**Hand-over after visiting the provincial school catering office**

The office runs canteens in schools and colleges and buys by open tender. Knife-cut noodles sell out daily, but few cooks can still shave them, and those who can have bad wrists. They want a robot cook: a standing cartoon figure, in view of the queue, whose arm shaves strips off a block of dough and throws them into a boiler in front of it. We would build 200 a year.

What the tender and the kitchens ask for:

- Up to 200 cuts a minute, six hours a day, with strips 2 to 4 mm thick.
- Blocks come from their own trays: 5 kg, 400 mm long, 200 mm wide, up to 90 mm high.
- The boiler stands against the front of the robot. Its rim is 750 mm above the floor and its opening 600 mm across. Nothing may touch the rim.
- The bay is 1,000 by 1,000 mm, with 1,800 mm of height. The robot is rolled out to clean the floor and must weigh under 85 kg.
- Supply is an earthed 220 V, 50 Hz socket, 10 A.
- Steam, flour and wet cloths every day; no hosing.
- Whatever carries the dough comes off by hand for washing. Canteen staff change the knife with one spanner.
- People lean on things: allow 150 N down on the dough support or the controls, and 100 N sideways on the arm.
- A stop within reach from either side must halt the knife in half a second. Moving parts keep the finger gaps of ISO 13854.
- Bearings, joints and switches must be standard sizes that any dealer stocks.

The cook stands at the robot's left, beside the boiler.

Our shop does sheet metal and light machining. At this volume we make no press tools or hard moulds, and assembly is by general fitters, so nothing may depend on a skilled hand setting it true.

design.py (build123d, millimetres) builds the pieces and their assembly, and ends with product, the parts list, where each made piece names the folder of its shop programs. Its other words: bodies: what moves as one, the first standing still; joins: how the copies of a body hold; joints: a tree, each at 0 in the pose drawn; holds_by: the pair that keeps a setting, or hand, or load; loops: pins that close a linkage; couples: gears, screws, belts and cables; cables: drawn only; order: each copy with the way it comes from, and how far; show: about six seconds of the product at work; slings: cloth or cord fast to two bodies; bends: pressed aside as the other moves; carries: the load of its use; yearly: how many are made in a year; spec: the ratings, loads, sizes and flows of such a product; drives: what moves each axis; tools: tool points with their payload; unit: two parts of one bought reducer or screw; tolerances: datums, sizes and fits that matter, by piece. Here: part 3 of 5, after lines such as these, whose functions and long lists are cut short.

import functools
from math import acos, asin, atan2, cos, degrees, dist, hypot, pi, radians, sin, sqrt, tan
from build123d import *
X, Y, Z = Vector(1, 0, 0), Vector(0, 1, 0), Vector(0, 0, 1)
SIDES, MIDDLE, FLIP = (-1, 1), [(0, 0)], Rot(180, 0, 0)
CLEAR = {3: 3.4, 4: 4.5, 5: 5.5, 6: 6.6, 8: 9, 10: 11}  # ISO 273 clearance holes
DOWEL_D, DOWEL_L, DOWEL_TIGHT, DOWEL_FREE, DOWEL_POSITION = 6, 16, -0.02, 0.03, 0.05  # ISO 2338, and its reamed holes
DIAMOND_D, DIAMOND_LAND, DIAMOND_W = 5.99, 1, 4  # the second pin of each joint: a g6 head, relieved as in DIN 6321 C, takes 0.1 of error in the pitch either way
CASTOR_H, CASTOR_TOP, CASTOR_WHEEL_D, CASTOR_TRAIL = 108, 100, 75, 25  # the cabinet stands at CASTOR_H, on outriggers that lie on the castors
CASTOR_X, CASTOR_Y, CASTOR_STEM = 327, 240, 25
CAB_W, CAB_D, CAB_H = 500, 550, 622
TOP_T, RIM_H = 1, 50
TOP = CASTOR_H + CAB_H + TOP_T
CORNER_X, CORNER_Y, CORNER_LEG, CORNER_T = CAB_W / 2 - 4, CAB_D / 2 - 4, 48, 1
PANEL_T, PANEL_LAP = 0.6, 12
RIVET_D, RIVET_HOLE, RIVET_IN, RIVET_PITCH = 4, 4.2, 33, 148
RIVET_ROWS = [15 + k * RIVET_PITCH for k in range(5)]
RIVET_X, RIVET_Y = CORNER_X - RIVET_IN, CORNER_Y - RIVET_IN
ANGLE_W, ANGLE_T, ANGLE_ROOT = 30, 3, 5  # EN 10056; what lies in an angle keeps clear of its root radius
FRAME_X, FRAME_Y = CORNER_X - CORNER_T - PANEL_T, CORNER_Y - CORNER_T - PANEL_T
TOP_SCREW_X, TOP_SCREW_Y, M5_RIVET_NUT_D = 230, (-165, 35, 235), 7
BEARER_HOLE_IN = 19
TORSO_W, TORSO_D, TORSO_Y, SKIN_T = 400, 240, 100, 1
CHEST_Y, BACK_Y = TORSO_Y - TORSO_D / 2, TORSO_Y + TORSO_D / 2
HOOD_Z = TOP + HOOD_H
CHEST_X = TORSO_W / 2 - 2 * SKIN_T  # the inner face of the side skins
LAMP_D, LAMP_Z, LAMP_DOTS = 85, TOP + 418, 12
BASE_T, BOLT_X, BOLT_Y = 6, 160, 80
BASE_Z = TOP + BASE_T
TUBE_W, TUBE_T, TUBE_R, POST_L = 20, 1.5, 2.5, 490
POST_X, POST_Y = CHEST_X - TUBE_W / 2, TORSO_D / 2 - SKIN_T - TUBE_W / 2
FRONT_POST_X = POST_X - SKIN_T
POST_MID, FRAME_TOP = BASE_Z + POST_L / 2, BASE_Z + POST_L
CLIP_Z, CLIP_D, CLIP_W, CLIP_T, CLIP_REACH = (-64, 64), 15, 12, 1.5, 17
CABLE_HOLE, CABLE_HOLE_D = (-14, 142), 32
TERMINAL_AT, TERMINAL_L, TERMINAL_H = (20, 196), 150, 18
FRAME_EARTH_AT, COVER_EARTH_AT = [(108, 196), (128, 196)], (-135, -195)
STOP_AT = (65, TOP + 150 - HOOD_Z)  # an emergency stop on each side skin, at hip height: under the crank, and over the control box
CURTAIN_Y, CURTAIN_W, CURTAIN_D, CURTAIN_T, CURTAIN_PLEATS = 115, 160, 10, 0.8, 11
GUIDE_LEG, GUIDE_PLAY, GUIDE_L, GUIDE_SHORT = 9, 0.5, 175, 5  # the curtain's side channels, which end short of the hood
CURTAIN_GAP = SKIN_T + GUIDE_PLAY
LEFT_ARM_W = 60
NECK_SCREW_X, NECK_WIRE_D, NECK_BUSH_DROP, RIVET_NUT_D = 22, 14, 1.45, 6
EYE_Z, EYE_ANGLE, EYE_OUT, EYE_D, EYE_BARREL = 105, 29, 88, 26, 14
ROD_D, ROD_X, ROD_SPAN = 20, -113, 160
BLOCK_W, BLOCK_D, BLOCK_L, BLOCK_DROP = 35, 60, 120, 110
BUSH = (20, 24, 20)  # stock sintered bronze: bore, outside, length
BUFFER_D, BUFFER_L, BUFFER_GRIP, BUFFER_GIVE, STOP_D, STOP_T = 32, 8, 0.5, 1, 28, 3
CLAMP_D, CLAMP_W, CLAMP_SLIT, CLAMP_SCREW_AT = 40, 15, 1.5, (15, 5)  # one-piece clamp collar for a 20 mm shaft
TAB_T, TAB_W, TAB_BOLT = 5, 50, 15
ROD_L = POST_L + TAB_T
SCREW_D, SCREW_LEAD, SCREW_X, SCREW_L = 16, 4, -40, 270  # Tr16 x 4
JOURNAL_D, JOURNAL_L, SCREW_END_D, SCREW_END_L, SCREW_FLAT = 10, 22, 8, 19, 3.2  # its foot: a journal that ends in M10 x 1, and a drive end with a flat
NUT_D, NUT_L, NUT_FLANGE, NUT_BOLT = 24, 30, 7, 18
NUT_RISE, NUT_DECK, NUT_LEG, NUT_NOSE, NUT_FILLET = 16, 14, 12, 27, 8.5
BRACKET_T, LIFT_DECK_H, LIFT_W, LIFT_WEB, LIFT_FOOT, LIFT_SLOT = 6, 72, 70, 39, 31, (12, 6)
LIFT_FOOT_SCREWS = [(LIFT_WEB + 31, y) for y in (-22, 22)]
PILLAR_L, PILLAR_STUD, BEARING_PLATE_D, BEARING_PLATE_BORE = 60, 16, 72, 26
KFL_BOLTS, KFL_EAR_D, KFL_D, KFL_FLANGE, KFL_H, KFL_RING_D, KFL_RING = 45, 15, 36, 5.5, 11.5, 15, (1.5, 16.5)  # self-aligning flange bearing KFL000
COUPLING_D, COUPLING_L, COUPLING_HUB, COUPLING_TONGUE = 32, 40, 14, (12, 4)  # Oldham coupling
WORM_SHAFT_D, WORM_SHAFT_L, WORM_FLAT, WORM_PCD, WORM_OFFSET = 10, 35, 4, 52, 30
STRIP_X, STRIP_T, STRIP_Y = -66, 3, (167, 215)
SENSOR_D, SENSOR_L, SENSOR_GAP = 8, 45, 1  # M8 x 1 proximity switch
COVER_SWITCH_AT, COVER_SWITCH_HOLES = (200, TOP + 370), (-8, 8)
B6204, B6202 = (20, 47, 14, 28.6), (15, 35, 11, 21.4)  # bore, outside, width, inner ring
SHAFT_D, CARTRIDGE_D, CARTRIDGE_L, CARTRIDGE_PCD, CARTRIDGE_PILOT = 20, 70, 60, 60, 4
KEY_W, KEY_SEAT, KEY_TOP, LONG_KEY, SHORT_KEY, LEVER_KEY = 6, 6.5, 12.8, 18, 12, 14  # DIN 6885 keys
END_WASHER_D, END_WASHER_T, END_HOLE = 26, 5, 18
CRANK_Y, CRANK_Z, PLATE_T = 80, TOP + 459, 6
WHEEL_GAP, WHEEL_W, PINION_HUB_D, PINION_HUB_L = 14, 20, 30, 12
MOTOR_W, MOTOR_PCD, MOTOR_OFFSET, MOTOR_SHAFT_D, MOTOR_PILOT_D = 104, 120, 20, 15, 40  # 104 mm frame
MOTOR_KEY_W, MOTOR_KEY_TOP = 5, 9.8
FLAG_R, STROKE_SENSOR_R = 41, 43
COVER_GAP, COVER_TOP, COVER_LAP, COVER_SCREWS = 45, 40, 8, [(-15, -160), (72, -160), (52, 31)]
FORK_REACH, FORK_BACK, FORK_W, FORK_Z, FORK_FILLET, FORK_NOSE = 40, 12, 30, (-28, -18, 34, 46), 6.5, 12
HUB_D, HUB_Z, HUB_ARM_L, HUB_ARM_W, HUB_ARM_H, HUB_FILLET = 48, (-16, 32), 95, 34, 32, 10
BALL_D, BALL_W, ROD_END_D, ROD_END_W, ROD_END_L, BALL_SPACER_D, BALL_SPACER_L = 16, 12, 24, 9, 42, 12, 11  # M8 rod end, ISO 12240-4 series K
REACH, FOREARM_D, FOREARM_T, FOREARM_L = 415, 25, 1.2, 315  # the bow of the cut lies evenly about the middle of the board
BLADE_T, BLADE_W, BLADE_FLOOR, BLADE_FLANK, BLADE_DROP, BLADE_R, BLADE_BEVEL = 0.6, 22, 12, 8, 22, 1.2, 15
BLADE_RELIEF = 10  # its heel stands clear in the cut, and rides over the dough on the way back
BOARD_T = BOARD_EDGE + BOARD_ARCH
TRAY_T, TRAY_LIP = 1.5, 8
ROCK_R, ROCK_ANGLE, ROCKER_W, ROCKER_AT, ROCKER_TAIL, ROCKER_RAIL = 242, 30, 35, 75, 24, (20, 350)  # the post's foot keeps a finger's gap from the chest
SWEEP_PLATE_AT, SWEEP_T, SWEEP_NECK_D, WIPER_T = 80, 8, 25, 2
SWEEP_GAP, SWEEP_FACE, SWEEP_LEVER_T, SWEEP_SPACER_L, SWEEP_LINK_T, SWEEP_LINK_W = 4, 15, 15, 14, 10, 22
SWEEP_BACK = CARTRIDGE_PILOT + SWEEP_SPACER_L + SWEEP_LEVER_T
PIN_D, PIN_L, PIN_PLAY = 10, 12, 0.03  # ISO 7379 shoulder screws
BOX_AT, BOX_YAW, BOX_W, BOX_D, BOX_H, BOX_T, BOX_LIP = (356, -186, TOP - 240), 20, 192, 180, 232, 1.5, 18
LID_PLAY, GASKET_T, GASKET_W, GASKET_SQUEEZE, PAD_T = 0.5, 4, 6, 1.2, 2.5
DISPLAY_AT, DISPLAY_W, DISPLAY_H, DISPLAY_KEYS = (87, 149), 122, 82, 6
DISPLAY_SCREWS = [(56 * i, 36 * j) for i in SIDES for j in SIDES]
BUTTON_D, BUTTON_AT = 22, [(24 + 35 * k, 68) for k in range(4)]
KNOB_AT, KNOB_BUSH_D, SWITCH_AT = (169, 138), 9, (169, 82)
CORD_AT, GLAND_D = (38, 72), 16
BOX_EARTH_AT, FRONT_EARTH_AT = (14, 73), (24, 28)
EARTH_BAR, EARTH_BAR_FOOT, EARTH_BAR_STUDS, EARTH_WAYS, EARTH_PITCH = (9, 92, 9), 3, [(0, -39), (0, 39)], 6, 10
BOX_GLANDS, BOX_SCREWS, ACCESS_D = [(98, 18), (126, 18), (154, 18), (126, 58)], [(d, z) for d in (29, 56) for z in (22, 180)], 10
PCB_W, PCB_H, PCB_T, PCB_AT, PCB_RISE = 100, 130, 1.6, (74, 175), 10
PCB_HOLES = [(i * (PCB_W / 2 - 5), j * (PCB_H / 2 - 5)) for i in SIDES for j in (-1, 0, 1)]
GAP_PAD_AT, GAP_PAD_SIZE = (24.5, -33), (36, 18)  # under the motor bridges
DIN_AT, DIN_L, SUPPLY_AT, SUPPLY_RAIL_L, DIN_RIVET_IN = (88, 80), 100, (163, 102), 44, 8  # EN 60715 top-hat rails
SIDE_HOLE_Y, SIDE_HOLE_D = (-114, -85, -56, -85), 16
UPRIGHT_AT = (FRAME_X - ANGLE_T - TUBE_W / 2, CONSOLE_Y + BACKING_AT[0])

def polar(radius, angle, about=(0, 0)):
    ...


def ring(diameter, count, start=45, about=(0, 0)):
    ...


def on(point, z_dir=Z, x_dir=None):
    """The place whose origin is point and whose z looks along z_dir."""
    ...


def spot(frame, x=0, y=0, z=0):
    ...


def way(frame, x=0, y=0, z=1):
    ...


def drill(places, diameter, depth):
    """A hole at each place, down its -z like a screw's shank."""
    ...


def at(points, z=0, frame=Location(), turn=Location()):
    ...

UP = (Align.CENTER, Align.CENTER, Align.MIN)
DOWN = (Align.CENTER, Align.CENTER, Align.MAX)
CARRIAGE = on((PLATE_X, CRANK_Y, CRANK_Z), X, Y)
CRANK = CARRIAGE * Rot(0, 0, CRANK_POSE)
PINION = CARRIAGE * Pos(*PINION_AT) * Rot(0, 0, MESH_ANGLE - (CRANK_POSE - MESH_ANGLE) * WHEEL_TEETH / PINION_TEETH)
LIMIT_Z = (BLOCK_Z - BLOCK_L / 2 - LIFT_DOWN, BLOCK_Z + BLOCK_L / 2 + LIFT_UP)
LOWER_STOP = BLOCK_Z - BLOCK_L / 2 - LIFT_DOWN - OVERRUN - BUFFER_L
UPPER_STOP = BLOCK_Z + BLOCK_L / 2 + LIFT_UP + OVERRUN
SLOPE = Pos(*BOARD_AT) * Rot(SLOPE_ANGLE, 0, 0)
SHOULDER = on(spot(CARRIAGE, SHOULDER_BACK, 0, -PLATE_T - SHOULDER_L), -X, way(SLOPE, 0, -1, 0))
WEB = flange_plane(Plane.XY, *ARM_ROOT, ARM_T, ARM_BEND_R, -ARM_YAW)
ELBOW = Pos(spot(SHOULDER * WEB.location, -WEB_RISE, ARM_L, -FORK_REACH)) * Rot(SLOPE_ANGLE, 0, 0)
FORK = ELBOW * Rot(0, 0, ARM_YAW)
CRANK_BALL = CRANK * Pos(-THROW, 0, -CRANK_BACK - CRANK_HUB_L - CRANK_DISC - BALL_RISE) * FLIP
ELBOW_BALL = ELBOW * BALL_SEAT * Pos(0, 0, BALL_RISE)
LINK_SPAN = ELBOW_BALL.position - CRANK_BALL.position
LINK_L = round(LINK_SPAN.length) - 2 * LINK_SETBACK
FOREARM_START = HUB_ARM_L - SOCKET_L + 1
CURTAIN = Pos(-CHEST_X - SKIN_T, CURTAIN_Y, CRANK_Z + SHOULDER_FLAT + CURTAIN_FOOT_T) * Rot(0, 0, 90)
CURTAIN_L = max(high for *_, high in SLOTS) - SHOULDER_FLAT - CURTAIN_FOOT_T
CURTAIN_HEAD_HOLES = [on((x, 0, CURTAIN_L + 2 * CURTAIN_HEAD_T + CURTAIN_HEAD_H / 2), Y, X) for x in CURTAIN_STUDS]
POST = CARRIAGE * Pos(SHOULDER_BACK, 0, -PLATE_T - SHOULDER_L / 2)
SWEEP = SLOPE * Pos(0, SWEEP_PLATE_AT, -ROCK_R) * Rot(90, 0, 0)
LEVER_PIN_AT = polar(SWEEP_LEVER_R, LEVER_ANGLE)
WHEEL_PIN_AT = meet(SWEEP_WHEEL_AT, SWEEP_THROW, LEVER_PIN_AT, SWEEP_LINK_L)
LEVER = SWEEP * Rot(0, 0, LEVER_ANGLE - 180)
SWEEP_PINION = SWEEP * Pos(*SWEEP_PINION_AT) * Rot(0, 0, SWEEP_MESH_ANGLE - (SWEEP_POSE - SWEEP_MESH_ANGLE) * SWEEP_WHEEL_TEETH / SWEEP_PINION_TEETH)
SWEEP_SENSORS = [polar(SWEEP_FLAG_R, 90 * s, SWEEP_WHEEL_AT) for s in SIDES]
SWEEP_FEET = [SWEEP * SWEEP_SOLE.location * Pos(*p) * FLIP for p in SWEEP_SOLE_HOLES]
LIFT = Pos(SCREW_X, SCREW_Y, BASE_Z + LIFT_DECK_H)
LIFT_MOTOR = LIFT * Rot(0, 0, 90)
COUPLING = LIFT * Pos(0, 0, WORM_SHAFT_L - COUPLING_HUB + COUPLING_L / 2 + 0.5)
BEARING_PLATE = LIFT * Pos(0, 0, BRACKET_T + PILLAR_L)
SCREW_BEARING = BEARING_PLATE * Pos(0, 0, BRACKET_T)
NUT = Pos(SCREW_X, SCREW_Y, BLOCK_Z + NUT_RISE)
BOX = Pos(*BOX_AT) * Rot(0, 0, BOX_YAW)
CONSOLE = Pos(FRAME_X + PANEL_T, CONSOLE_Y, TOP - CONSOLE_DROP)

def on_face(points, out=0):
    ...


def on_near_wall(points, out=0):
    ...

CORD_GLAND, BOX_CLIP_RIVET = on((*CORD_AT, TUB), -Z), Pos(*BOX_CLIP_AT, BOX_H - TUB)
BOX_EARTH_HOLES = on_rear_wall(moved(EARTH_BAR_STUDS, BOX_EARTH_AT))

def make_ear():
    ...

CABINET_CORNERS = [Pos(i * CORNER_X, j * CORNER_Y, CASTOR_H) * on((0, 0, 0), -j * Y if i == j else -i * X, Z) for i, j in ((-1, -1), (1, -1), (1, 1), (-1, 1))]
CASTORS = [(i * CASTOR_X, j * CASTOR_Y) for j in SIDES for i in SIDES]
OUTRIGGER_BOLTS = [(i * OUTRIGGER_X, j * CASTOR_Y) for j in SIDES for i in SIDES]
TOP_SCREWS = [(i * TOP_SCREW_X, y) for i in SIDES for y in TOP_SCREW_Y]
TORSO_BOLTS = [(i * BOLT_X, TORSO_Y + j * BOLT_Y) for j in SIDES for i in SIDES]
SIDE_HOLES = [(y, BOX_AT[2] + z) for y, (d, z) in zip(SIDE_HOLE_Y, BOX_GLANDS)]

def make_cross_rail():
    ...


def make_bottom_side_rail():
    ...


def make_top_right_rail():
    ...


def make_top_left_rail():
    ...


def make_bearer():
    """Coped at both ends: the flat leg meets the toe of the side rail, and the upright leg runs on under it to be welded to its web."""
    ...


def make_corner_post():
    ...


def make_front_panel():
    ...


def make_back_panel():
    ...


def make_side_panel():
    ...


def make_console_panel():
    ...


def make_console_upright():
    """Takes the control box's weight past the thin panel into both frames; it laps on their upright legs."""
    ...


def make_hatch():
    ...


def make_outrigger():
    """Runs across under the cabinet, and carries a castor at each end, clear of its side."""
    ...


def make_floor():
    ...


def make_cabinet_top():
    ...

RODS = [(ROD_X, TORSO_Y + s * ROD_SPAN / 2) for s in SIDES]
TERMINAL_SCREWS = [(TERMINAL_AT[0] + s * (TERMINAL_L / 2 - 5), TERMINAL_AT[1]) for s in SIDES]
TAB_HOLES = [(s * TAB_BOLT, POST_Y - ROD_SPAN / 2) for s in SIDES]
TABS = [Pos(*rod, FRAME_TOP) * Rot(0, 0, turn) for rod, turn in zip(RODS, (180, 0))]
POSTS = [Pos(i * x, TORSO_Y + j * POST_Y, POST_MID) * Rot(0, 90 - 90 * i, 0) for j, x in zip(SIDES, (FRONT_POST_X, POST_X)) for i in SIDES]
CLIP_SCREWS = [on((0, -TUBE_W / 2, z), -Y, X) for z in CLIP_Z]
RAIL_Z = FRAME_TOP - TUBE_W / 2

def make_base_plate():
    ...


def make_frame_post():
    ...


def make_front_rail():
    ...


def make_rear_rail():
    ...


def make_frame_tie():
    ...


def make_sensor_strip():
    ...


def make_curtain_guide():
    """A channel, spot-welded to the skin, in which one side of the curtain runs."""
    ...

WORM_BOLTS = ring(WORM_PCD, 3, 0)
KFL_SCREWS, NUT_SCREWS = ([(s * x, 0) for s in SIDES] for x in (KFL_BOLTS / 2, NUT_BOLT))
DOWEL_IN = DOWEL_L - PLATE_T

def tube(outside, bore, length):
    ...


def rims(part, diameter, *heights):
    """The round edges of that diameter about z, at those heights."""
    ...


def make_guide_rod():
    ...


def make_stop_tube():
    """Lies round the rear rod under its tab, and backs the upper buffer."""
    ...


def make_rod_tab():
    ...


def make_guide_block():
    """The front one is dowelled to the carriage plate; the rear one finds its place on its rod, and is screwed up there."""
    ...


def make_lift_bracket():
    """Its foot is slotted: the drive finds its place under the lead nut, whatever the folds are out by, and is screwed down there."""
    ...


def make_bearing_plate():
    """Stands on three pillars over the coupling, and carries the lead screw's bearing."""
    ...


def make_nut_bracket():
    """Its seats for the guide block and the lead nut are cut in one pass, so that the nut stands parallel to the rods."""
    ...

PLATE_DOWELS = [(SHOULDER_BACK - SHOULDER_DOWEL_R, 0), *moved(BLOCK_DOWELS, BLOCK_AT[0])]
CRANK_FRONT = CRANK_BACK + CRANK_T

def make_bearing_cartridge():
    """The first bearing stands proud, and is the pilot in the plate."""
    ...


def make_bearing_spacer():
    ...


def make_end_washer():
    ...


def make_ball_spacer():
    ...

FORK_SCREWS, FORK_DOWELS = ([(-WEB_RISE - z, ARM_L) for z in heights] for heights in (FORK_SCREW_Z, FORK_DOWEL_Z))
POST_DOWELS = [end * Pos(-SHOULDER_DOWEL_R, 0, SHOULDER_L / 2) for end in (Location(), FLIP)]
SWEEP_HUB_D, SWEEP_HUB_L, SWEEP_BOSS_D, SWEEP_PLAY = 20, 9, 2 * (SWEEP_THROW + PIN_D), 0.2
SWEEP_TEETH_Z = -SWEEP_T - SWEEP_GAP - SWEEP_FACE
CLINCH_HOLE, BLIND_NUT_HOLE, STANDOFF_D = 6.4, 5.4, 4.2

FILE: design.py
def make_box_gasket():
    """Closed-cell foam in the front; the tub's edge sinks into it."""
    width, height = BOX_W - 2 * BOX_T - LID_PLAY, BOX_H - 2 * BOX_T - LID_PLAY
    with BuildPart() as gasket:
        with BuildSketch():
            RectangleRounded(width, height, 2)
            RectangleRounded(width - 2 * GASKET_W, height - 2 * GASKET_W, 2, mode=Mode.SUBTRACT)
        extrude(amount=GASKET_T)
    return gasket.part


def make_controller_board():
    with BuildPart() as board:
        Box(PCB_W, PCB_H, PCB_T, align=UP)
        drill(at(PCB_HOLES, PCB_T), 3.2, PCB_T)
    return board.part


# ---------------------------------------------------------------- bought parts

HEX = {3: 5.5, 4: 7, 5: 8, 6: 10, 8: 13, 10: 16}
NUT_H = {4: 3.2, 5: 4.7, 6: 5.2, 8: 6.8, 10: 8.4}
SOCKET = {4: 2.5, 5: 3, 6: 4, 8: 5}
WORM_BOSS, WORM_BOX_D, WORM_BOX_H, WORM_CAN_D, WORM_CAN = 12, 70, 44, 62, (40, 138)
MOTOR_SHAFT_L, MOTOR_L, MOTOR_COWL, MOTOR_BOX = 46, 290, 195, ((50, -50, 125), (34, 60, 65))
WORM_MID = -WORM_BOSS - WORM_BOX_H / 2
DIN_H, MODULE_H, MODULE_D, SPEED_PACK_W = 7.5, 82, 66, 48
GLAND_BORE, LUG_T, STAR_T, SEAL_T, BLIND_NUT_THREAD = 8.4, 0.8, 0.5, 1, 8
COUPLING_HALVES, COUPLING_SCREW = [Location(), Rot(0, 0, -90) * FLIP], on((COUPLING_D / 2, 0, (COUPLING_HUB - COUPLING_L) / 2), X)
CLAMP_SCREW = on((*CLAMP_SCREW_AT, CLAMP_W / 2), Y)


def hexagon(across, low, high, mode=Mode.ADD):
    with BuildSketch(Plane.XY.offset(low)) as six:
        RegularPolygon(across / 2, 6, major_radius=False)
    extrude(six.sketch, amount=high - low, mode=mode)


def turned(*profile):
    """A round body about z from (radius, z) corners; it is closed along the axis."""
    with BuildSketch(Plane.XZ) as section:
        Polygon((0, profile[0][1]), *profile, (0, profile[-1][1]), align=None)
    revolve(section.sketch, axis=Axis.Z)


def shank(d, length):
    return [(d / 2 - 0.6, -length), (d / 2, 0.6 - length), (d / 2, 0)]


def cap_screw(d, length):
    head = {4: 7, 5: 8.5, 6: 10, 8: 13}[d] / 2
    with BuildPart() as screw:
        turned(*shank(d, length), (head, 0), (head, 0.9 * d), (head - 0.1 * d, d))
        hexagon(SOCKET[d] + (0.5 if d == 4 else 1), 0.45 * d, d, Mode.SUBTRACT)
    return screw.part


def button_screw(d, length):
    head, high = {4: 7.6, 5: 9.5, 6: 10.5, 8: 14}[d] / 2, 0.55 * d
    with BuildPart() as screw:
        turned(*shank(d, length), (head, 0), (head, 0.15 * high), (0.9 * head, 0.4 * high), (0.42 * head, high))
        hexagon(0.9 * SOCKET[d], 0.35 * high, high, Mode.SUBTRACT)
    return screw.part


def flat_screw(d, length):
    with BuildPart() as screw:
        turned(*shank(d, length)[:2], (d / 2, -0.62 * d), (1.12 * d, 0))
        hexagon(SOCKET[d], -0.44 * d, 0, Mode.SUBTRACT)
    return screw.part


def pan_screw(d, length, head, high, pointed=False):
    with BuildPart() as screw:
        turned(*([(0.1 * d, -length), (d / 2, 0.8 * d - length), (d / 2, 0)] if pointed else shank(d, length)), (head / 2, 0), (head / 2, 0.55 * high), (0.32 * head, high))
        with Locations(Pos(0, 0, high), Pos(0, 0, high) * Rot(0, 0, 90)):
            Box(0.5 * head, 0.12 * head, 0.55 * high, align=DOWN, mode=Mode.SUBTRACT)
    return screw.part


def flange_bolt(d, length):
    with BuildPart() as bolt:
        turned(*shank(d, length), (1.1 * d, 0), (1.1 * d, 0.15 * d), (0.7 * d, 0.3 * d))
        hexagon(1.5 * d, 0, d)
    return bolt.part


def flange_nut(d):
    with BuildPart() as body:
        turned((1.1 * d, 0), (1.1 * d, 0.15 * d), (0.7 * d, 0.3 * d))
        hexagon(1.5 * d, 0, d)
        drill(at(MIDDLE, d), d, d)
    return body.part


def washer_nut():
    """M6 lock nut on a captive washer."""
    with BuildPart() as body:
        add(tube(14, 6.4, 1.6))
        add(Pos(0, 0, 1.6) * nut(6, insert=1.8))
    return body.part


def set_screw(d, length):
    with BuildPart() as screw:
        turned(*shank(d, length))
        hexagon(d / 2, -0.39 * length, 0, Mode.SUBTRACT)
    return screw.part


def thumb_screw():
    with BuildPart() as screw:
        turned(*shank(6, 8), (6, 0), (6, 10), (12, 10), (12, 15))
    return screw.part


def shoulder_screw(d, length, thread, thread_l, head, high):
    """ISO 7379; z = 0 is where the shoulder seats."""
    with BuildPart() as screw:
        turned(*shank(thread, thread_l), (d / 2, 0), (d / 2, length), (head / 2, length), (head / 2, length + high))
        hexagon(d / 2, length + high / 2, length + high, Mode.SUBTRACT)
    return screw.part


def nut(d, high=None, across=None, insert=0):
    high, across = high or NUT_H[d], across or HEX[d]
    with BuildPart() as body:
        hexagon(across, 0, high)
        if insert:
            Cylinder(0.45 * across, high + insert, align=UP)
        drill(at(MIDDLE, high + insert), d, high + insert)
    return body.part


def rivet(grip):
    with BuildPart() as body:
        turned((1.5, -grip - 2.2), (3, -grip - 1), (3.5, -grip), (RIVET_D / 2, -grip), (RIVET_D / 2, 0), (3.5, 0), (3, 1), (1.5, 2.2))
    return body.part


def pin(d, length, bore=0, align=UP):
    with BuildPart() as body:
        Cylinder(d / 2, length, align=align)
        if bore:
            Cylinder(bore / 2, length, align=align, mode=Mode.SUBTRACT)
    return body.part


def dowel(d, length):
    with BuildPart() as body:
        Cylinder(d / 2, length, align=UP)
        chamfer(body.edges().filter_by(GeomType.CIRCLE), d / 10)
    return body.part


def diamond_pin():
    """Its shank is pressed in; its head bears on two lands, across x."""
    with BuildPart() as body:
        turned((0.4 * DOWEL_D, 0), (DOWEL_D / 2, DOWEL_D / 10), (DOWEL_D / 2, DOWEL_IN), (DIAMOND_D / 2, DOWEL_IN), (DIAMOND_D / 2, DOWEL_L - 1), (0.4 * DOWEL_D, DOWEL_L))
        with BuildSketch(Plane.XY.offset(DOWEL_IN)):
            land = sqrt(DIAMOND_D**2 - DIAMOND_LAND**2) / 2
            relief = [(DOWEL_D, DOWEL_D), (DIAMOND_LAND / 2, DOWEL_D), (DIAMOND_LAND / 2, land)]
            Polygon(*relief, (DIAMOND_W / 2, 0), *[(x, -y) for x, y in relief[::-1]], align=None)
            mirror(about=Plane.YZ)
        extrude(amount=DOWEL_L, mode=Mode.SUBTRACT)
    return body.part


def press_stud(d, length):
    with BuildPart() as body:
        Cylinder(d / 2, length, align=UP)
        chamfer(rims(body, d, length), d / 10)
    return body.part


def clinch_nut():
    with BuildPart() as body:
        turned((CLINCH_HOLE / 2, -0.9), (CLINCH_HOLE / 2, 0), (4.35, 0), (4.35, 2))
        drill(at(MIDDLE, 2), 5, 3)
    return body.part


def blind_nut():
    """Self-clinching, with a closed end; z = 0 is the sheet's outer face."""
    with BuildPart() as body:
        turned((BLIND_NUT_HOLE / 2, 0), (BLIND_NUT_HOLE / 2, BOX_T), (4, BOX_T), (4, BOX_T + 2.5), (3, BOX_T + 2.5), (3, BLIND_NUT_THREAD + 2))
        drill([FLIP], 4, BLIND_NUT_THREAD)
    return body.part


def hex_spacer(d, length):
    with BuildPart() as body:
        hexagon(HEX[d], 0, length)
        drill([Pos(0, 0, length), FLIP], d, 12)
    return body.part


def pillar():
    with BuildPart() as body:
        turned(*shank(6, PILLAR_STUD))
        hexagon(HEX[6], 0, PILLAR_L)
        drill(at(MIDDLE, PILLAR_L), 6, END_HOLE)
    return body.part


def key(length, square=False):
    with BuildPart() as body:
        with BuildSketch(Plane((KEY_SEAT, 0, 0), Z, X)):
            (Rectangle if square else SlotOverall)(length, KEY_W)
        extrude(amount=KEY_W)
    return body.part


def bearing_rings(size):
    bore, outside, width, race = size
    return tube(race, bore, width), tube(outside, race + 0.1, width)


def grommet(hole, bore, wall):
    with BuildPart() as body:
        turned((hole / 2 + 0.5, -wall - 2), (hole / 2 + 1.5, -wall), (hole / 2, -wall), (hole / 2, 0), (hole / 2 + 3, 0), (hole / 2 + 3, 2))
        if bore:
            drill(at(MIDDLE, 2), bore, wall + 4)
    return body.part


def slot_curtain():
    """Pleated way cover, half drawn out; its end leaves lie flat."""
    folds, sides = 2 * CURTAIN_PLEATS, (CURTAIN_GAP, CURTAIN_GAP + CURTAIN_D)
    creases = [(sides[k % 2], (CURTAIN_L - CURTAIN_T) * min(max(k - 1, 0), folds) / folds) for k in range(folds + 3)]
    with BuildPart() as curtain:
        with BuildSketch(Plane.YZ):
            for (y0, z0), (y1, z1) in map(sorted, zip(creases, creases[1:])):
                Polygon((y0, z0), (y1, z1), (y1, z1 + CURTAIN_T), (y0, z0 + CURTAIN_T), align=None)
        extrude(amount=CURTAIN_W / 2, both=True)
    return curtain.part


def castor_fork():  # its swivel is drawn solid
    axle = CASTOR_WHEEL_D / 2 - CASTOR_TOP
    with BuildPart() as fork:
        turned((24, -16), (24, -8), (15, -4), (15, 0), (5, 0), (5, CASTOR_STEM))
        with BuildSketch(Plane.YZ):
            Polygon((-18, -14), (18, -14), (CASTOR_TRAIL + 10, axle), (CASTOR_TRAIL + 4, axle - 9), (CASTOR_TRAIL - 9, axle - 6), align=None)
        extrude(amount=16, both=True)
        with Locations((0, 0, -17)):
            Box(27, 200, 100, align=DOWN, mode=Mode.SUBTRACT)
        with Locations(on((0, CASTOR_TRAIL, axle), X)):
            Cylinder(4, 38)
        with Locations(Pos(0, 16, -16) * Rot(-8, 0, 0)):  # brake pedal
            Box(26, 54, 3, align=(Align.CENTER, Align.MIN, Align.CENTER))
    return fork.part


def castor_wheel():
    with BuildPart() as wheel:
        Cylinder(CASTOR_WHEEL_D / 2, 26.4)
        fillet(wheel.edges().filter_by(GeomType.CIRCLE), 5)
        Cylinder(4.1, 30, mode=Mode.SUBTRACT)
    return wheel.part


def worm_motor(hand):
    """Worm gearmotor; it is screwed on at z = 0, and the motor lies along +x."""
    with BuildPart() as motor:
        with Locations((0, 0, -WORM_BOSS)):
            Cylinder(WORM_BOX_D / 2, WORM_BOX_H, align=DOWN)
        with Locations(*at(WORM_BOLTS + MIDDLE)):
            Cylinder(7, WORM_BOSS, align=DOWN)
        with Locations(on((WORM_CAN[0], hand * WORM_OFFSET, WORM_MID), X)):
            Cylinder(16, WORM_BOX_D, align=DOWN)
            Cylinder(WORM_CAN_D / 2, WORM_CAN[1] - WORM_CAN[0], align=UP)
        drill(at(WORM_BOLTS), 6, 15)
        drill(at(MIDDLE), WORM_SHAFT_D + 0.06, 40)
    return motor.part


def worm_shaft():
    with BuildPart() as shaft:
        turned((WORM_SHAFT_D / 2, -39.9), (WORM_SHAFT_D / 2, WORM_SHAFT_L))
        with Locations((WORM_FLAT, 0, 12)):
            Box(4, WORM_SHAFT_D, WORM_SHAFT_L, align=(Align.MIN, Align.CENTER, Align.MIN), mode=Mode.SUBTRACT)
    return shaft.part


def main_motor():
    """Gearhead, finned motor, cowl over brake and fan, and terminal box; the origin is on the output shaft."""
    with BuildPart() as motor:
        with BuildSketch():
            with Locations((0, -MOTOR_OFFSET)):
                RectangleRounded(MOTOR_W, MOTOR_W, 6)
        extrude(amount=75)
        with Locations((0, -MOTOR_OFFSET, 0)):
            Cylinder(MOTOR_W / 2 - 4, MOTOR_L, align=UP)
            with PolarLocations(MOTOR_W / 2 - 4, 12, 15):
                Box(7, 3, MOTOR_COWL, align=UP)
        with Locations((0, -MOTOR_OFFSET, MOTOR_COWL)):
            Cylinder(MOTOR_W / 2 + 1, MOTOR_L - MOTOR_COWL, align=UP)
        with Locations(Vector(MOTOR_BOX[0]) - X * 12):
            Box(*(Vector(MOTOR_BOX[1]) + X * 12), align=Align.MIN)
        Cylinder(MOTOR_PILOT_D / 2, PLATE_T - 1, align=DOWN)
        drill(at(ring(MOTOR_PCD, 4, about=(0, -MOTOR_OFFSET)), turn=FLIP), 8, 18)
        drill(at(MIDDLE, 50), MOTOR_SHAFT_D + 0.06, 60)
    return motor.part


def main_motor_shaft():
    with BuildPart() as shaft:
        turned((MOTOR_SHAFT_D / 2, -MOTOR_SHAFT_L), (MOTOR_SHAFT_D / 2, 49.9))
        with Locations((0, 0, -WHEEL_GAP)):
            Box(MOTOR_KEY_TOP - 0.3, MOTOR_KEY_W, 25, align=(Align.MIN, Align.CENTER, Align.MAX))
    return shaft.part


def lead_screw():
    foot = -JOURNAL_L - SCREW_END_L
    with BuildPart() as screw:
        turned(*shank(SCREW_END_D, -foot)[:2], (SCREW_END_D / 2, -JOURNAL_L), (JOURNAL_D / 2, -JOURNAL_L), (JOURNAL_D / 2, 0), (SCREW_D / 2, 0), (SCREW_D / 2, SCREW_L - 2), (SCREW_D / 2 - 2, SCREW_L))
        with Locations((SCREW_FLAT, 0, foot)):
            Box(4, SCREW_END_D, COUPLING_HUB, align=(Align.MIN, Align.CENTER, Align.MIN), mode=Mode.SUBTRACT)
    return screw.part

def flange_bearing():
    """The housing with its outer ring, which swivels in it by 3 degrees."""
    with BuildPart() as housing:
        with BuildSketch():
            Circle(KFL_D / 2)
            SlotCenterToCenter(KFL_BOLTS, KFL_EAR_D)
        extrude(amount=KFL_FLANGE)
        Cylinder(KFL_D / 2 - 2, KFL_H, align=UP)
        drill(at(MIDDLE, KFL_H), KFL_RING_D + 0.1, KFL_H)
        drill([FLIP], BEARING_PLATE_BORE, KFL_RING[0] + 1)
        drill(at(KFL_SCREWS, KFL_FLANGE), 7, KFL_FLANGE)
    return housing.part


def coupling_hub(bore):
    """One half of the Oldham coupling, under its middle; the tongue lies along x."""
    with BuildPart() as hub:
        with Locations((0, 0, COUPLING_HUB - COUPLING_L / 2)):
            Box(COUPLING_D - 3, *COUPLING_TONGUE, align=UP)
            Cylinder(COUPLING_D / 2, COUPLING_HUB, align=DOWN)
        drill(at(MIDDLE), bore, COUPLING_L / 2)
        drill([COUPLING_SCREW], 5, COUPLING_D / 2)
    return hub.part


def coupling_disc():
    high = COUPLING_L - 2 * COUPLING_HUB
    with BuildPart() as disc:
        Cylinder(COUPLING_D / 2, high)
        Cylinder(WORM_SHAFT_D / 2 + 2, high, mode=Mode.SUBTRACT)
        with Locations(*[half * Pos(0, 0, -high / 2) for half in COUPLING_HALVES]):
            Box(2 * COUPLING_D, *COUPLING_TONGUE, align=UP, mode=Mode.SUBTRACT)
    return disc.part


def clamp_collar():
    with BuildPart() as collar:
        add(tube(CLAMP_D, ROD_D, CLAMP_W))
        Box(CLAMP_D, CLAMP_SLIT, CLAMP_W, align=(Align.MIN, Align.CENTER, Align.MIN), mode=Mode.SUBTRACT)
        drill([CLAMP_SCREW * FLIP], 10.5, CLAMP_D / 2)
        drill([CLAMP_SCREW], CLEAR[6], CLAMP_SCREW_AT[1])
        drill([CLAMP_SCREW], 6, CLAMP_D)
    return collar.part


def lead_nut():
    with BuildPart() as body:
        Cylinder(NUT_BOLT + 6, NUT_FLANGE, align=DOWN)
        Box(60, NUT_D + 4, 2 * NUT_FLANGE, mode=Mode.INTERSECT)
        Cylinder(NUT_D / 2, NUT_L - NUT_FLANGE, align=UP)
        drill(at(MIDDLE, NUT_L), SCREW_D + 0.1, 2 * NUT_L)
        drill(at(NUT_SCREWS), 5, NUT_FLANGE)
    return body.part


def cable_clip():
    """P-clip; its tail lies on z = 0 round the screw."""
    with BuildPart() as clip:
        with Locations(on((-CLIP_REACH, 0, CLIP_D / 2 + CLIP_T), Y)):
            Cylinder(CLIP_D / 2 + CLIP_T, CLIP_W)
        with Locations((-CLIP_REACH, 0)):
            Box(CLIP_REACH + 7, CLIP_W, CLIP_T, align=(Align.MIN, Align.CENTER, Align.MIN))
        with Locations(on((-CLIP_REACH, 0, CLIP_D / 2 + CLIP_T), Y)):
            Cylinder(CLIP_D / 2, CLIP_W, mode=Mode.SUBTRACT)
        drill(at(MIDDLE, CLIP_T), 5.2, CLIP_T)
    return clip.part


def tube_plug():
    with BuildPart() as plug:
        for inset, amount in ((0, 3), (TUBE_T, -8)):
            with BuildSketch():
                RectangleRounded(ROCKER_W - 2 * inset, ROCKER_W - 2 * inset, TUBE_R - inset)
            extrude(amount=amount)
        drill(at(MIDDLE, -8, turn=FLIP), ROCKER_W - 8, 8)
    return plug.part


def rod_end_ball():
    with BuildPart() as ball:
        Sphere(BALL_D / 2)
        Box(2 * BALL_D, 2 * BALL_D, BALL_W, mode=Mode.INTERSECT)
        Cylinder(4.02, BALL_W, mode=Mode.SUBTRACT)
    return ball.part


def rod_end():
    """Male rod end; its shank points along +x."""
    with BuildPart() as end:
        Cylinder(ROD_END_D / 2, ROD_END_W)
        with Locations(on((ROD_END_D / 2 - 2, 0, 0), X)):
            Cylinder(4, ROD_END_L - ROD_END_D / 2 + 2, align=UP)
        Sphere(BALL_D / 2 + 0.03, mode=Mode.SUBTRACT)
    return end.part


def cover_switch():
    """Its plunger points along +x, and is pressed in by the rear cover."""
    with BuildPart() as switch:
        Box(24, 18, 10, align=UP)
        with Locations(on((0, 0, 5), X)):
            Cylinder(2.5, BACK_Y - SKIN_T - COVER_SWITCH_AT[0], align=UP)
        drill(at([(k, 0) for k in COVER_SWITCH_HOLES], 10), 3.2, 10)
    return switch.part


def terminal_block():
    with BuildPart() as block:
        Box(TERMINAL_L, 22, 4, align=UP)
        Box(TERMINAL_L - 22, 22, TERMINAL_H, align=UP)
        drill(at([(s * (TERMINAL_L / 2 - 5), 0) for s in SIDES], 4), CLEAR[4], 4)
    return block.part


def earth_bar():
    """Brass, with a foot at each end; each lead goes in at the side, under a screw of its own."""
    width, length, high = EARTH_BAR
    with BuildPart() as bar:
        Box(width, length, EARTH_BAR_FOOT, align=UP)
        Box(width, EARTH_WAYS * EARTH_PITCH, high, align=UP)
        with GridLocations(0, EARTH_PITCH, 1, EARTH_WAYS):
            Cylinder(3, high + 4, align=UP)
        drill(at(EARTH_BAR_STUDS, EARTH_BAR_FOOT), CLEAR[4], EARTH_BAR_FOOT)
    return bar.part


def chest_lamp_lens(play=0.0):
    with BuildPart() as lens:
        with Locations((0, 0, 2 - play)):
            Cylinder(LAMP_D / 2 - 4 + play, 2 + 2 * play, align=UP)
        with Locations((0, 0, 3)):
            Cylinder(16 + play, 5, align=UP)
            with PolarLocations(LAMP_D / 2 - 9, LAMP_DOTS):
                Cylinder(2.8 + play, 6, align=UP)
        with Locations((0, 0, 8)):
            Cone(16 + play, 8, 4, align=UP)
    return lens.part


def chest_lamp():
    lens = chest_lamp_lens(0.02)
    with BuildPart() as lamp:
        turned((LAMP_D / 2, 0), (LAMP_D / 2, 5), (LAMP_D / 2 - 3, 7))
        add(lens, mode=Mode.SUBTRACT)
    return lamp.part


def eye_lamp():
    with BuildPart() as lamp:
        turned((EYE_BARREL / 2, -16), (EYE_BARREL / 2, 0), (EYE_D / 2, 0), (EYE_D / 2, 1), *[polar(20, 90 - a, (0, -14.2)) for a in (32, 24, 16, 8)])
    return lamp.part


def display():
    glass = display_glass()
    with BuildPart() as body:
        with BuildSketch():
            RectangleRounded(DISPLAY_W, DISPLAY_H, 3)
        extrude(amount=6)
        Box(DISPLAY_W - 22, DISPLAY_H - 20, 24, align=DOWN)
        with Locations((0, 8, 6)):
            Box(88, 40, 2, align=DOWN, mode=Mode.SUBTRACT)
        add(glass, mode=Mode.SUBTRACT)
        with Locations((0, -27, 6)):
            with GridLocations(17, 0, DISPLAY_KEYS, 1):
                Cylinder(5, 1.5, align=UP)
        drill(at(DISPLAY_SCREWS, turn=FLIP), 3, 5.5)
    return body.part


def display_glass():
    with BuildPart() as glass:
        with Locations((0, 8, 3)):
            Box(92, 44, 2, align=UP)
    return glass.part


def push_button(mushroom=False):
    """For a 22 mm hole."""
    with BuildPart() as button:
        cap = [(8, 9), (8, 17), (19, 18), (19, 24), (12, 29)] if mushroom else [(11, 9), (11, 11)]
        turned((10, -40), (10, -14), (BUTTON_D / 2, -14), (BUTTON_D / 2, 0), (14.5, 0), (14.5, 6), (13, 9), *cap)
    return button.part


def potentiometer():
    with BuildPart() as body:
        turned((12, -13), (12, -BOX_T), (KNOB_BUSH_D / 2, -BOX_T), (KNOB_BUSH_D / 2, 6), (3, 6), (3, 16))
    return body.part


def knob():
    with BuildPart() as body:
        turned((11, 3), (11, 6), (8.5, 8), (7.5, 19))
        drill(at(MIDDLE, 6.5), KNOB_BUSH_D + 1, 4)
        drill(at(MIDDLE, 16), 6, 10)
    return body.part


def rocker_switch():
    with BuildPart() as switch:
        Box(21, 15, 2, align=UP)
        Box(19, 12.7, 11, align=DOWN)
        with Locations((0, 0, -11)):
            Box(7.8, 4.8, 6, align=DOWN)
        with BuildSketch(Plane.XZ):
            Polygon((-8.3, 2), (8.3, 2), (8.3, 5), (-8.3, 3), align=None)
        extrude(amount=5, both=True)
        with BuildSketch(Plane.XZ):  # snap arms
            Polygon((9.5, -7), (10, -BOX_T), (9.5, -BOX_T), align=None)
            mirror(about=Plane.YZ)
        extrude(amount=4, both=True)
        with Locations(*[(8.3 * s, 0, 0) for s in SIDES]):
            Box(1, 13, 9, align=DOWN, mode=Mode.SUBTRACT)
    return switch.part


def gland():
    with BuildPart() as body:
        turned((GLAND_D / 2, -8), (GLAND_D / 2, 0), (7.6, 0), (7.6, 5.5), (10.6, 5.5), (10.6, 19), (7.6, 25))
        hexagon(19, 0, 3.5)
        drill(at(MIDDLE, 25), GLAND_BORE, 33)
    return body.part


def thermal_pad():
    with BuildPart() as pad:
        Box(*GAP_PAD_SIZE, PCB_RISE - BOX_T + 0.3, align=DOWN)  # 10 thick as sold, and squeezed by 12%
    return pad.part


def din_rail(length):
    with BuildPart() as rail:
        with BuildSketch(Plane.YZ):
            Polygon((0, 0), (13.5, 0), (13.5, DIN_H - 1), (17.5, DIN_H - 1), (17.5, DIN_H), (12.5, DIN_H), (12.5, 1), (0, 1), align=None)
            mirror(about=Plane.YZ)
        extrude(amount=length / 2, both=True)
        drill(at([(s * (length / 2 - DIN_RIVET_IN), 0) for s in SIDES], 1), RIVET_HOLE, 1)
    return rail.part


def din_module(width, height=MODULE_H, shoulder=52, depth=MODULE_D):
    """Its foot clips round the lips of the rail; its terminals are in the shoulders, with their screws to the front."""
    with BuildPart() as module:
        with BuildSketch(Plane.YZ):
            Polygon((0, DIN_H), (17.5, DIN_H), (17.5, DIN_H - 1), (16.9, DIN_H - 1), (17.5, 4), (19, 4), (19, 20), (20, 20), (20, 4), (height / 2, 4), (height / 2, shoulder), (22.5, shoulder), (22.5, depth + 4), (0, depth + 4), align=None)
            mirror(about=Plane.YZ)
        extrude(amount=width / 2, both=True)
    return module.part


def mains_plug():
    """It holds the residual-current device; it lies on its side, with the test and reset buttons to the front."""
    with BuildPart() as plug:
        Box(78, 36, 44, align=(Align.MIN, Align.CENTER, Align.MIN))
        fillet(plug.edges().filter_by(Axis.X), 6)
        with Locations((48, 18, 15), (48, 18, 29), (60, 18, 22)):
            Box(6, 18, 1.5, align=(Align.CENTER, Align.MIN, Align.CENTER))
        with Locations(*[on((x, -18, 22), -Y) for x in (22, 40)]):
            Cylinder(5, 2, align=UP)
    return plug.part


# ---------------------------------------------------------------- where things lie

UPSIDE = Rot(0, 180, 0)
WALLS = [(-Y, X, CORNER_Y, RIVET_X), (X, Y, CORNER_X, RIVET_Y), (-X, -Y, CORNER_X, RIVET_Y), (Y, -X, CORNER_Y, RIVET_X)]  # front, left, right, back
PANELS = [on(out * (far - CORNER_T - PANEL_T) + Z * CASTOR_H, out, along) for out, along, far, _ in WALLS]


def rivet_places(walls, rows, proud=0):
    return [on(out * (far + proud) + along * (s * half) + Z * (CASTOR_H + row), out) for out, along, far, half in walls for s in SIDES for row in rows]


CASTOR_PLACES = [Pos(x, y, CASTOR_TOP) * Rot(0, 0, 180 if y < 0 else 0) for x, y in CASTORS]
CASTOR_AXLES = [spot(place, 0, CASTOR_TRAIL, CASTOR_WHEEL_D / 2 - CASTOR_TOP) for place in CASTOR_PLACES]
SKINS = [on((x, TORSO_Y, HOOD_Z), X, Y) for x in (-CHEST_X - SKIN_T, CHEST_X)]
LEFT_ARM_PLACE = SKINS[1] * Pos(0, 0, SKIN_T)
REAR_COVER = on((0, BACK_Y - SKIN_T, POST_MID), Y, -X)
COVER_EARTH = REAR_COVER * Pos(*COVER_EARTH_AT, SKIN_T) * FLIP
STRIP = on((STRIP_X, 0, BASE_Z), X, Y)
STOP_COLLAR = Pos(*RODS[1], LOWER_STOP - CLAMP_W)
COVER_SWITCH = STRIP * Pos(COVER_SWITCH_AT[0], COVER_SWITCH_AT[1] - BASE_Z, STRIP_T)
LIMIT_SENSORS = [on((ROD_X + BLOCK_D / 2 + SENSOR_GAP, RODS[1][1], z), X) for z in LIMIT_Z]
STROKE_SENSOR = CARRIAGE * Pos(STROKE_SENSOR_R, 0, -WHEEL_GAP + 2.75 + SENSOR_GAP)
END_SENSORS = at(SWEEP_SENSORS, -SWEEP_T - SWEEP_GAP + 2.75 + SENSOR_GAP, SWEEP)
CARTRIDGES = [CARRIAGE, SWEEP]
BEARING_SEATS = [frame * Pos(0, 0, z) for frame in CARTRIDGES for z in (-CARTRIDGE_PILOT, CARTRIDGE_L - B6204[2])]
ELBOW_SEATS = [ELBOW * Pos(0, 0, z) for z in (HUB_Z[0], HUB_Z[1] - B6202[2])]
SHAFT_ENDS = [CRANK * Pos(0, 0, CARTRIDGE_L), CRANK * Pos(0, 0, -CRANK_FRONT) * FLIP, LEVER * Pos(0, 0, -SWEEP_BACK) * FLIP, FORK * Pos(0, 0, FORK_Z[0]) * FLIP,
              Pos(*RODS[1], BASE_Z + ROD_L)]
BALLS = [CRANK_BALL, ELBOW_BALL]
ROD_ENDS = [on(ball.position, way(ball) - along * way(ball).dot(along), along) for ball, along in zip(BALLS, (LINK_SPAN.normalized(), -LINK_SPAN.normalized()))]
LINK = on(CRANK_BALL.position + LINK_SPAN.normalized() * ((LINK_SPAN.length - LINK_L) / 2), LINK_SPAN, way(ROD_ENDS[0], 0, 1, 0))
FOREARM = ELBOW * on((FOREARM_START, 0, 0), X, Z)
HOLDER = FOREARM * Pos(0, 0, FOREARM_L) * Rot(0, 0, BLADE_RELIEF)
BLADE = ELBOW * Rot(BLADE_RELIEF, 0, 0) * Pos(REACH, 0, -BLADE_DROP)
DOWELS = [CARRIAGE * Pos(*PLATE_DOWELS[1], -PLATE_T), SHOULDER * WEB.location * Pos(*FORK_DOWELS[0], -DOWEL_L / 2)]
DIAMOND_PINS = [  # each is relieved along the line to its spigot or round dowel
    *[POST * place * Pos(0, 0, -DOWEL_IN) for place in POST_DOWELS],
    CARRIAGE * Pos(*PLATE_DOWELS[2], DOWEL_IN) * FLIP * Rot(0, 0, 90),
    SHOULDER * WEB.location * Pos(*FORK_DOWELS[1], DOWEL_IN) * FLIP,
]
CURTAIN_FIXINGS = [CURTAIN * hole for hole in CURTAIN_HEAD_HOLES]
CURTAIN_GUIDES = [CURTAIN * on((s * (CURTAIN_W / 2 + 2 * GUIDE_PLAY + SKIN_T), CURTAIN_GAP + CURTAIN_D / 2, CURTAIN_L - GUIDE_SHORT - GUIDE_L / 2), -s * X, Z) for s in SIDES]
TRAY = SLOPE * Pos(0, 0, -BOARD_T)
ROCKER_ENDS = [SLOPE * Pos(0, -ROCKER_AT, -ROCK_R - ROCKER_TAIL) * FLIP, *[TRAY * on((0, -y, -TRAY_T - ROCKER_W / 2), out, X) for y, out in zip(ROCKER_RAIL, (Y, -Y))]]
CLIPS = [POSTS[3] * place for place in CLIP_SCREWS]
WHEEL = CRANK * Pos(0, 0, -WHEEL_GAP - WHEEL_W)
LINK_PINS = at([WHEEL_PIN_AT, LEVER_PIN_AT], -SWEEP_BACK, SWEEP, FLIP)
SET_SCREWS = [
    *[COUPLING * half * COUPLING_SCREW * Pos(0, 0, flat + 8 - COUPLING_D / 2) for half, flat in zip(COUPLING_HALVES, (WORM_FLAT, SCREW_FLAT))],
    PINION * on((-MOTOR_SHAFT_D / 2 - 8, 0, -WHEEL_GAP - WHEEL_W - 1 - PINION_HUB_L / 2), -X),
    SWEEP_PINION * on((WORM_FLAT + 8, 0, SWEEP_TEETH_Z - 1 - SWEEP_HUB_L / 2), X),
]
DIN, SUPPLY = (BOX * on((u, BOX_D - BOX_T, z), -Y, X) for u, z in (DIN_AT, SUPPLY_AT))
MODULE_U = [DIN_AT[0] + x for x in (-35, -16, 19)]  # breaker, contactor, speed controller
DIN_MODULES = [DIN * Pos(u - DIN_AT[0], 0, 0) for u in MODULE_U]
PCB = BOX * on((PCB_AT[0], BOX_D - PCB_RISE, PCB_AT[1]), -Y, -Z)
BOX_CLIP = BOX * BOX_CLIP_RIVET * Pos(0, 0, -BOX_T) * FLIP
BUTTONS = [BOX * place for place in on_face(BUTTON_AT)]
STOP_BUTTONS = [SKINS[0] * Pos(*STOP_AT) * FLIP, SKINS[1] * Pos(*STOP_AT, SKIN_T)]
GLANDS = [BOX * place for place in [*on_near_wall(BOX_GLANDS), CORD_GLAND]]
DISPLAY, KNOB, MAIN_SWITCH = (BOX * place for place in on_face([DISPLAY_AT, KNOB_AT, SWITCH_AT]))
FRONT_EARTH, *BOX_EARTHS = (BOX * place * FLIP for place in on_face([FRONT_EARTH_AT]) + BOX_EARTH_HOLES)
EARTH_SEATS = [*at(FRAME_EARTH_AT, BASE_Z), COVER_EARTH * Pos(0, 0, SKIN_T), *[stud * Pos(0, 0, BOX_T) for stud in (FRONT_EARTH, *BOX_EARTHS)]]  # masked from the paint
LUGS = [seat * Pos(0, 0, STAR_T) for seat in EARTH_SEATS[:4]]  # two on the base plate, the rear cover's, the box front's
BAR = BOX * on((BOX_EARTH_AT[0], BOX_D - BOX_T - STAR_T, BOX_EARTH_AT[1]), -Y, X)
BACKING_PLACE = CONSOLE * on((-PANEL_T - ANGLE_T, 0, 0), X, Y)
PLUG_AT = (500, 130, 0)

if __name__ == "__main__":
    cross_rail, bottom_side_rail, bearer, corner_post, frame_post = make_cross_rail(), make_bottom_side_rail(), make_bearer(), make_corner_post(), make_frame_post()
    guide_rod, guide_block, guide_bush, rod_tab, cartridge, bearing_spacer = make_guide_rod(), make_guide_block(), pin(BUSH[1] + 0.04, BUSH[2], BUSH[0] + 0.02, DOWN), make_rod_tab(), make_bearing_cartridge(), make_bearing_spacer()
    end_washer, ball_spacer, ear, rivet_nut, m5_rivet_nut = make_end_washer(), make_ball_spacer(), make_ear(), tube(RIVET_NUT_D, 4, 10), tube(M5_RIVET_NUT_D, 5, 12)
    long_rivet, short_rivet, din_rivet = rivet(CORNER_T + PANEL_T + ANGLE_T), rivet(CORNER_T + PANEL_T), rivet(BOX_T + 1)
    m3x6, m3x14, tapping, hatch_screw = pan_screw(3, 6, 5.6, 2.4), pan_screw(3, 14, 5.6, 2.4), pan_screw(4.2, 13, 8, 3.5, True), pan_screw(5.5, 13, 10.4, 4.5)
    m4x6, m4x8, m4x12, m5x10, m6x25, m8x20, m8x25 = (button_screw(*size) for size in ((4, 6), (4, 8), (4, 12), (5, 10), (6, 25), (8, 20), (8, 25)))
    m5x14, m5x12, m5x16, m6x16, m8x35, m5x8_set = cap_screw(5, 14), cap_screw(5, 12), cap_screw(5, 16), cap_screw(6, 16), cap_screw(8, 35), set_screw(5, 8)
    m5x16_flat, m6x20_flat, torso_bolt, torso_nut, clip, plug = flat_screw(5, 16), flat_screw(6, 20), flange_bolt(10, 25), flange_nut(10), cable_clip(), tube_plug()
    m10_nut, m8_thin_nut, m5_lock_nut, m5_washer, clinch, button_nut, gland_nut = nut(10, insert=3), nut(8, 4), nut(5, insert=1.5), tube(10, 5.3, 1), clinch_nut(), nut(BUTTON_D, 6, 26), nut(GLAND_D, 5, 21)
    fork, wheel, sensor, buffer, ball, end, shaft, eye = castor_fork(), castor_wheel(), pin(SENSOR_D, SENSOR_L), tube(BUFFER_D, ROD_D - BUFFER_GRIP, BUFFER_L), rod_end_ball(), rod_end(), worm_shaft(), eye_lamp()
    (inner_6204, outer_6204), (inner_6202, outer_6202) = bearing_rings(B6204), bearing_rings(B6202)
    link_pin, cover_spacer, arm_spacer = shoulder_screw(PIN_D, PIN_L, 8, 13, 16, 7), hex_spacer(4, COVER_GAP), hex_spacer(5, LEFT_ARM_W)
    button, cable_gland, side_grommet, standoff, stud, narrow_module = push_button(), gland(), grommet(SIDE_HOLE_D, 11, PANEL_T), pin(STANDOFF_D, PCB_RISE, 3), press_stud(6, 10), din_module(18)
    m4_stud, dowel_pin, star_washer, blanking_plug = press_stud(4, 10), dowel(DOWEL_D, DOWEL_L), tube(8, 4.3, STAR_T), grommet(ACCESS_D, 0, BOX_T)
    curtain_guide, diamond, lift_pillar, m5x20, stop_button, box_nut = make_curtain_guide(), diamond_pin(), pillar(), cap_screw(5, 20), push_button(mushroom=True), blind_nut()
    outrigger = make_outrigger()

    assembly = Compound(children=[
        *[Rot(0, 0, turn) * Pos(0, -FRAME_Y, CASTOR_H) * cross_rail for turn in (0, 180)],  # Cross rail
        *[Rot(0, 0, turn) * Pos(0, -FRAME_Y, CASTOR_H + CAB_H) * UPSIDE * cross_rail for turn in (0, 180)],  # Cross rail
        *[Rot(0, 0, turn) * Pos(0, -FRAME_X, CASTOR_H) * bottom_side_rail for turn in (90, -90)],  # Bottom side rail
        Rot(0, 0, -90) * Pos(0, -FRAME_X, CASTOR_H + CAB_H) * UPSIDE * make_top_right_rail(),  # Top right rail-1
        Rot(0, 0, 90) * Pos(0, -FRAME_X, CASTOR_H + CAB_H) * UPSIDE * make_top_left_rail(),  # Top left rail-1
        *[Pos(0, TORSO_Y, CASTOR_H + CAB_H) * Rot(0, 0, turn) * Pos(0, -BOLT_Y - BEARER_HOLE_IN, 0) * UPSIDE * bearer for turn in (0, 180)],  # Bearer
        Pos(*UPRIGHT_AT, CASTOR_H + CAB_H / 2) * make_console_upright(),  # Console upright-1
        *[place * m5_rivet_nut for place in at(TOP_SCREWS, TOP - TOP_T, turn=FLIP)],  # Top nut
        Pos(0, 0, CASTOR_H + ANGLE_T) * make_floor(),  # Floor-1
        *[place * fork for place in CASTOR_PLACES],  # Castor fork
        *[on(axle, X) * wheel for axle in CASTOR_AXLES],  # Castor wheel
        *[place * m10_nut for place in at(CASTORS, CASTOR_H)],  # Castor nut
        *[Pos(0, s * CASTOR_Y, CASTOR_TOP) * outrigger for s in SIDES],  # Outrigger
        *[place * torso_bolt for place in at(OUTRIGGER_BOLTS, CASTOR_TOP, turn=FLIP)],  # Outrigger bolt
        *[place * m10_nut for place in at(OUTRIGGER_BOLTS, CASTOR_H + ANGLE_T + PANEL_T)],  # Outrigger nut
        PANELS[0] * make_front_panel(),  # Front panel-1
        PANELS[1] * make_console_panel(),  # Console panel-1
        PANELS[2] * make_side_panel(),  # Side panel-1
        PANELS[3] * make_back_panel(),  # Back panel-1
        *[place * corner_post for place in CABINET_CORNERS],  # Corner post
        *[place * long_rivet for place in rivet_places(WALLS, RIVET_ROWS[::4])],  # Frame rivet
        *[place * short_rivet for place in rivet_places(WALLS[:3], RIVET_ROWS[1:4])],  # Panel rivet
        on((0, CORNER_Y, CASTOR_H + CAB_H / 2), Y, -X) * make_hatch(),  # Hatch-1
        *[place * hatch_screw for place in rivet_places(WALLS[3:], RIVET_ROWS[1:4], PANEL_T)],  # Hatch screw
        Pos(0, 0, TOP) * make_cabinet_top(),  # Cabinet top-1
        *[place * m5x10 for place in at(TOP_SCREWS, TOP)],  # Top screw
        *[on((FRAME_X + PANEL_T, y, z), X) * side_grommet for y, z in SIDE_HOLES],  # Side grommet

        Pos(0, 0, TOP) * make_base_plate(),  # Base plate-1
        *[place * frame_post for place in POSTS],  # Frame post
        Pos(0, TORSO_Y - POST_Y, RAIL_Z) * make_front_rail(),  # Front rail-1
        Pos(0, TORSO_Y + POST_Y, RAIL_Z) * make_rear_rail(),  # Rear rail-1
        on((FRONT_POST_X, TORSO_Y, RAIL_Z), Y, X) * make_frame_tie(),  # Frame tie-1
        STRIP * make_sensor_strip(),  # Sensor strip-1
        *[place * torso_bolt for place in at(TORSO_BOLTS, BASE_Z)],  # Torso bolt
        *[place * torso_nut for place in at(TORSO_BOLTS, TOP - TOP_T - ANGLE_T, turn=FLIP)],  # Torso nut
        Pos(*CABLE_HOLE, BASE_Z) * grommet(CABLE_HOLE_D, 26, BASE_T + TOP_T),  # Base grommet-1
        Pos(*TERMINAL_AT, BASE_Z) * terminal_block(),  # Terminal block-1
        *[place * m4x8 for place in at(TERMINAL_SCREWS, BASE_Z + 4)],  # Terminal screw
        *[place * star_washer for place in EARTH_SEATS],  # Earth washer
        *[place * tube(9, 4.3, LUG_T) for place in LUGS],  # Earth lug
        *[place * Pos(0, 0, LUG_T) * m4x6 for place in LUGS[:2]],  # Earth screw
        *[place * clip for place in [*CLIPS, BOX_CLIP]],  # Cable clip
        *[place * Pos(0, 0, CLIP_T) * tapping for place in CLIPS],  # Clip screw
        COVER_SWITCH * cover_switch(),  # Cover switch-1
        *[place * m3x14 for place in at([(k, 0) for k in COVER_SWITCH_HOLES], 10, COVER_SWITCH)],  # Switch screw

        *[place * guide_rod for place in at(RODS, BASE_Z)],  # Guide rod
        *[place * m6x20_flat for place in at(RODS, TOP, turn=FLIP)],  # Rod screw, thread lock
        *[place * rod_tab for place in TABS],  # Rod tab
        *[place * m5x16 for tab in TABS for place in at(TAB_HOLES, TAB_T, tab)],  # Tab bolt
        *[place * m5_rivet_nut for tab in TABS for place in at(TAB_HOLES, 0, tab, FLIP)],  # Tab nut
        Pos(*RODS[1], UPPER_STOP + BUFFER_L) * make_stop_tube(),  # Stop tube-1
        STOP_COLLAR * clamp_collar(),  # Stop collar-1
        STOP_COLLAR * CLAMP_SCREW * m6x16,  # Stop collar screw, thread lock-1
        *[Pos(*RODS[1], z) * buffer for z in (LOWER_STOP, UPPER_STOP)],  # Buffer
        LIFT * make_lift_bracket(),  # Lift bracket-1
        *[place * m5_washer for place in at(LIFT_FOOT_SCREWS, BRACKET_T - LIFT_DECK_H, LIFT) + SWEEP_FEET],  # Foot washer
        *[place * m5x12 for place in at(LIFT_FOOT_SCREWS, BRACKET_T + 1 - LIFT_DECK_H, LIFT)],  # Lift foot screw, thread lock
        *[place * Pos(0, 0, 1) * m5x14 for place in SWEEP_FEET],  # Sweep foot screw, thread lock
        LIFT_MOTOR * worm_motor(1),  # Lift motor-1
        LIFT * shaft,  # Lift motor shaft-1
        *[place * lift_pillar for place in at(WORM_BOLTS, BRACKET_T, LIFT_MOTOR)],  # Pillar, thread lock

        BEARING_PLATE * make_bearing_plate(),  # Bearing plate-1
        *[place * m6x20_flat for place in at(WORM_BOLTS, 2 * BRACKET_T + PILLAR_L, LIFT_MOTOR)],  # Pillar screw, thread lock
        SCREW_BEARING * flange_bearing(),  # Flange bearing housing-1
        SCREW_BEARING * Pos(0, 0, KFL_RING[0]) * tube(KFL_RING_D, JOURNAL_D, KFL_RING[1] - KFL_RING[0]),  # Flange bearing inner ring-1
        *[place * m6x16 for place in at(KFL_SCREWS, KFL_FLANGE, SCREW_BEARING)],  # Flange bearing screw, thread lock
        SCREW_BEARING * Pos(0, 0, KFL_RING[0]) * FLIP * nut(JOURNAL_D, 5),  # Journal nut, thread lock-1
        COUPLING * coupling_hub(WORM_SHAFT_D),  # Coupling motor hub-1
        COUPLING * coupling_disc(),  # Coupling disc-1
        COUPLING * COUPLING_HALVES[1] * coupling_hub(SCREW_END_D),  # Coupling screw hub-1
        *[place * m5x8_set for place in SET_SCREWS],  # Set screw, thread lock
        SCREW_BEARING * Pos(0, 0, KFL_RING[1]) * Rot(0, 0, -90) * lead_screw(),  # Lead screw-1
        NUT * lead_nut(),  # Lead nut-1
        NUT * make_nut_bracket(),  # Nut bracket-1
        *[place * m5x20 for place in at(NUT_SCREWS, NUT_DECK, NUT)],  # Lead nut screw, thread lock
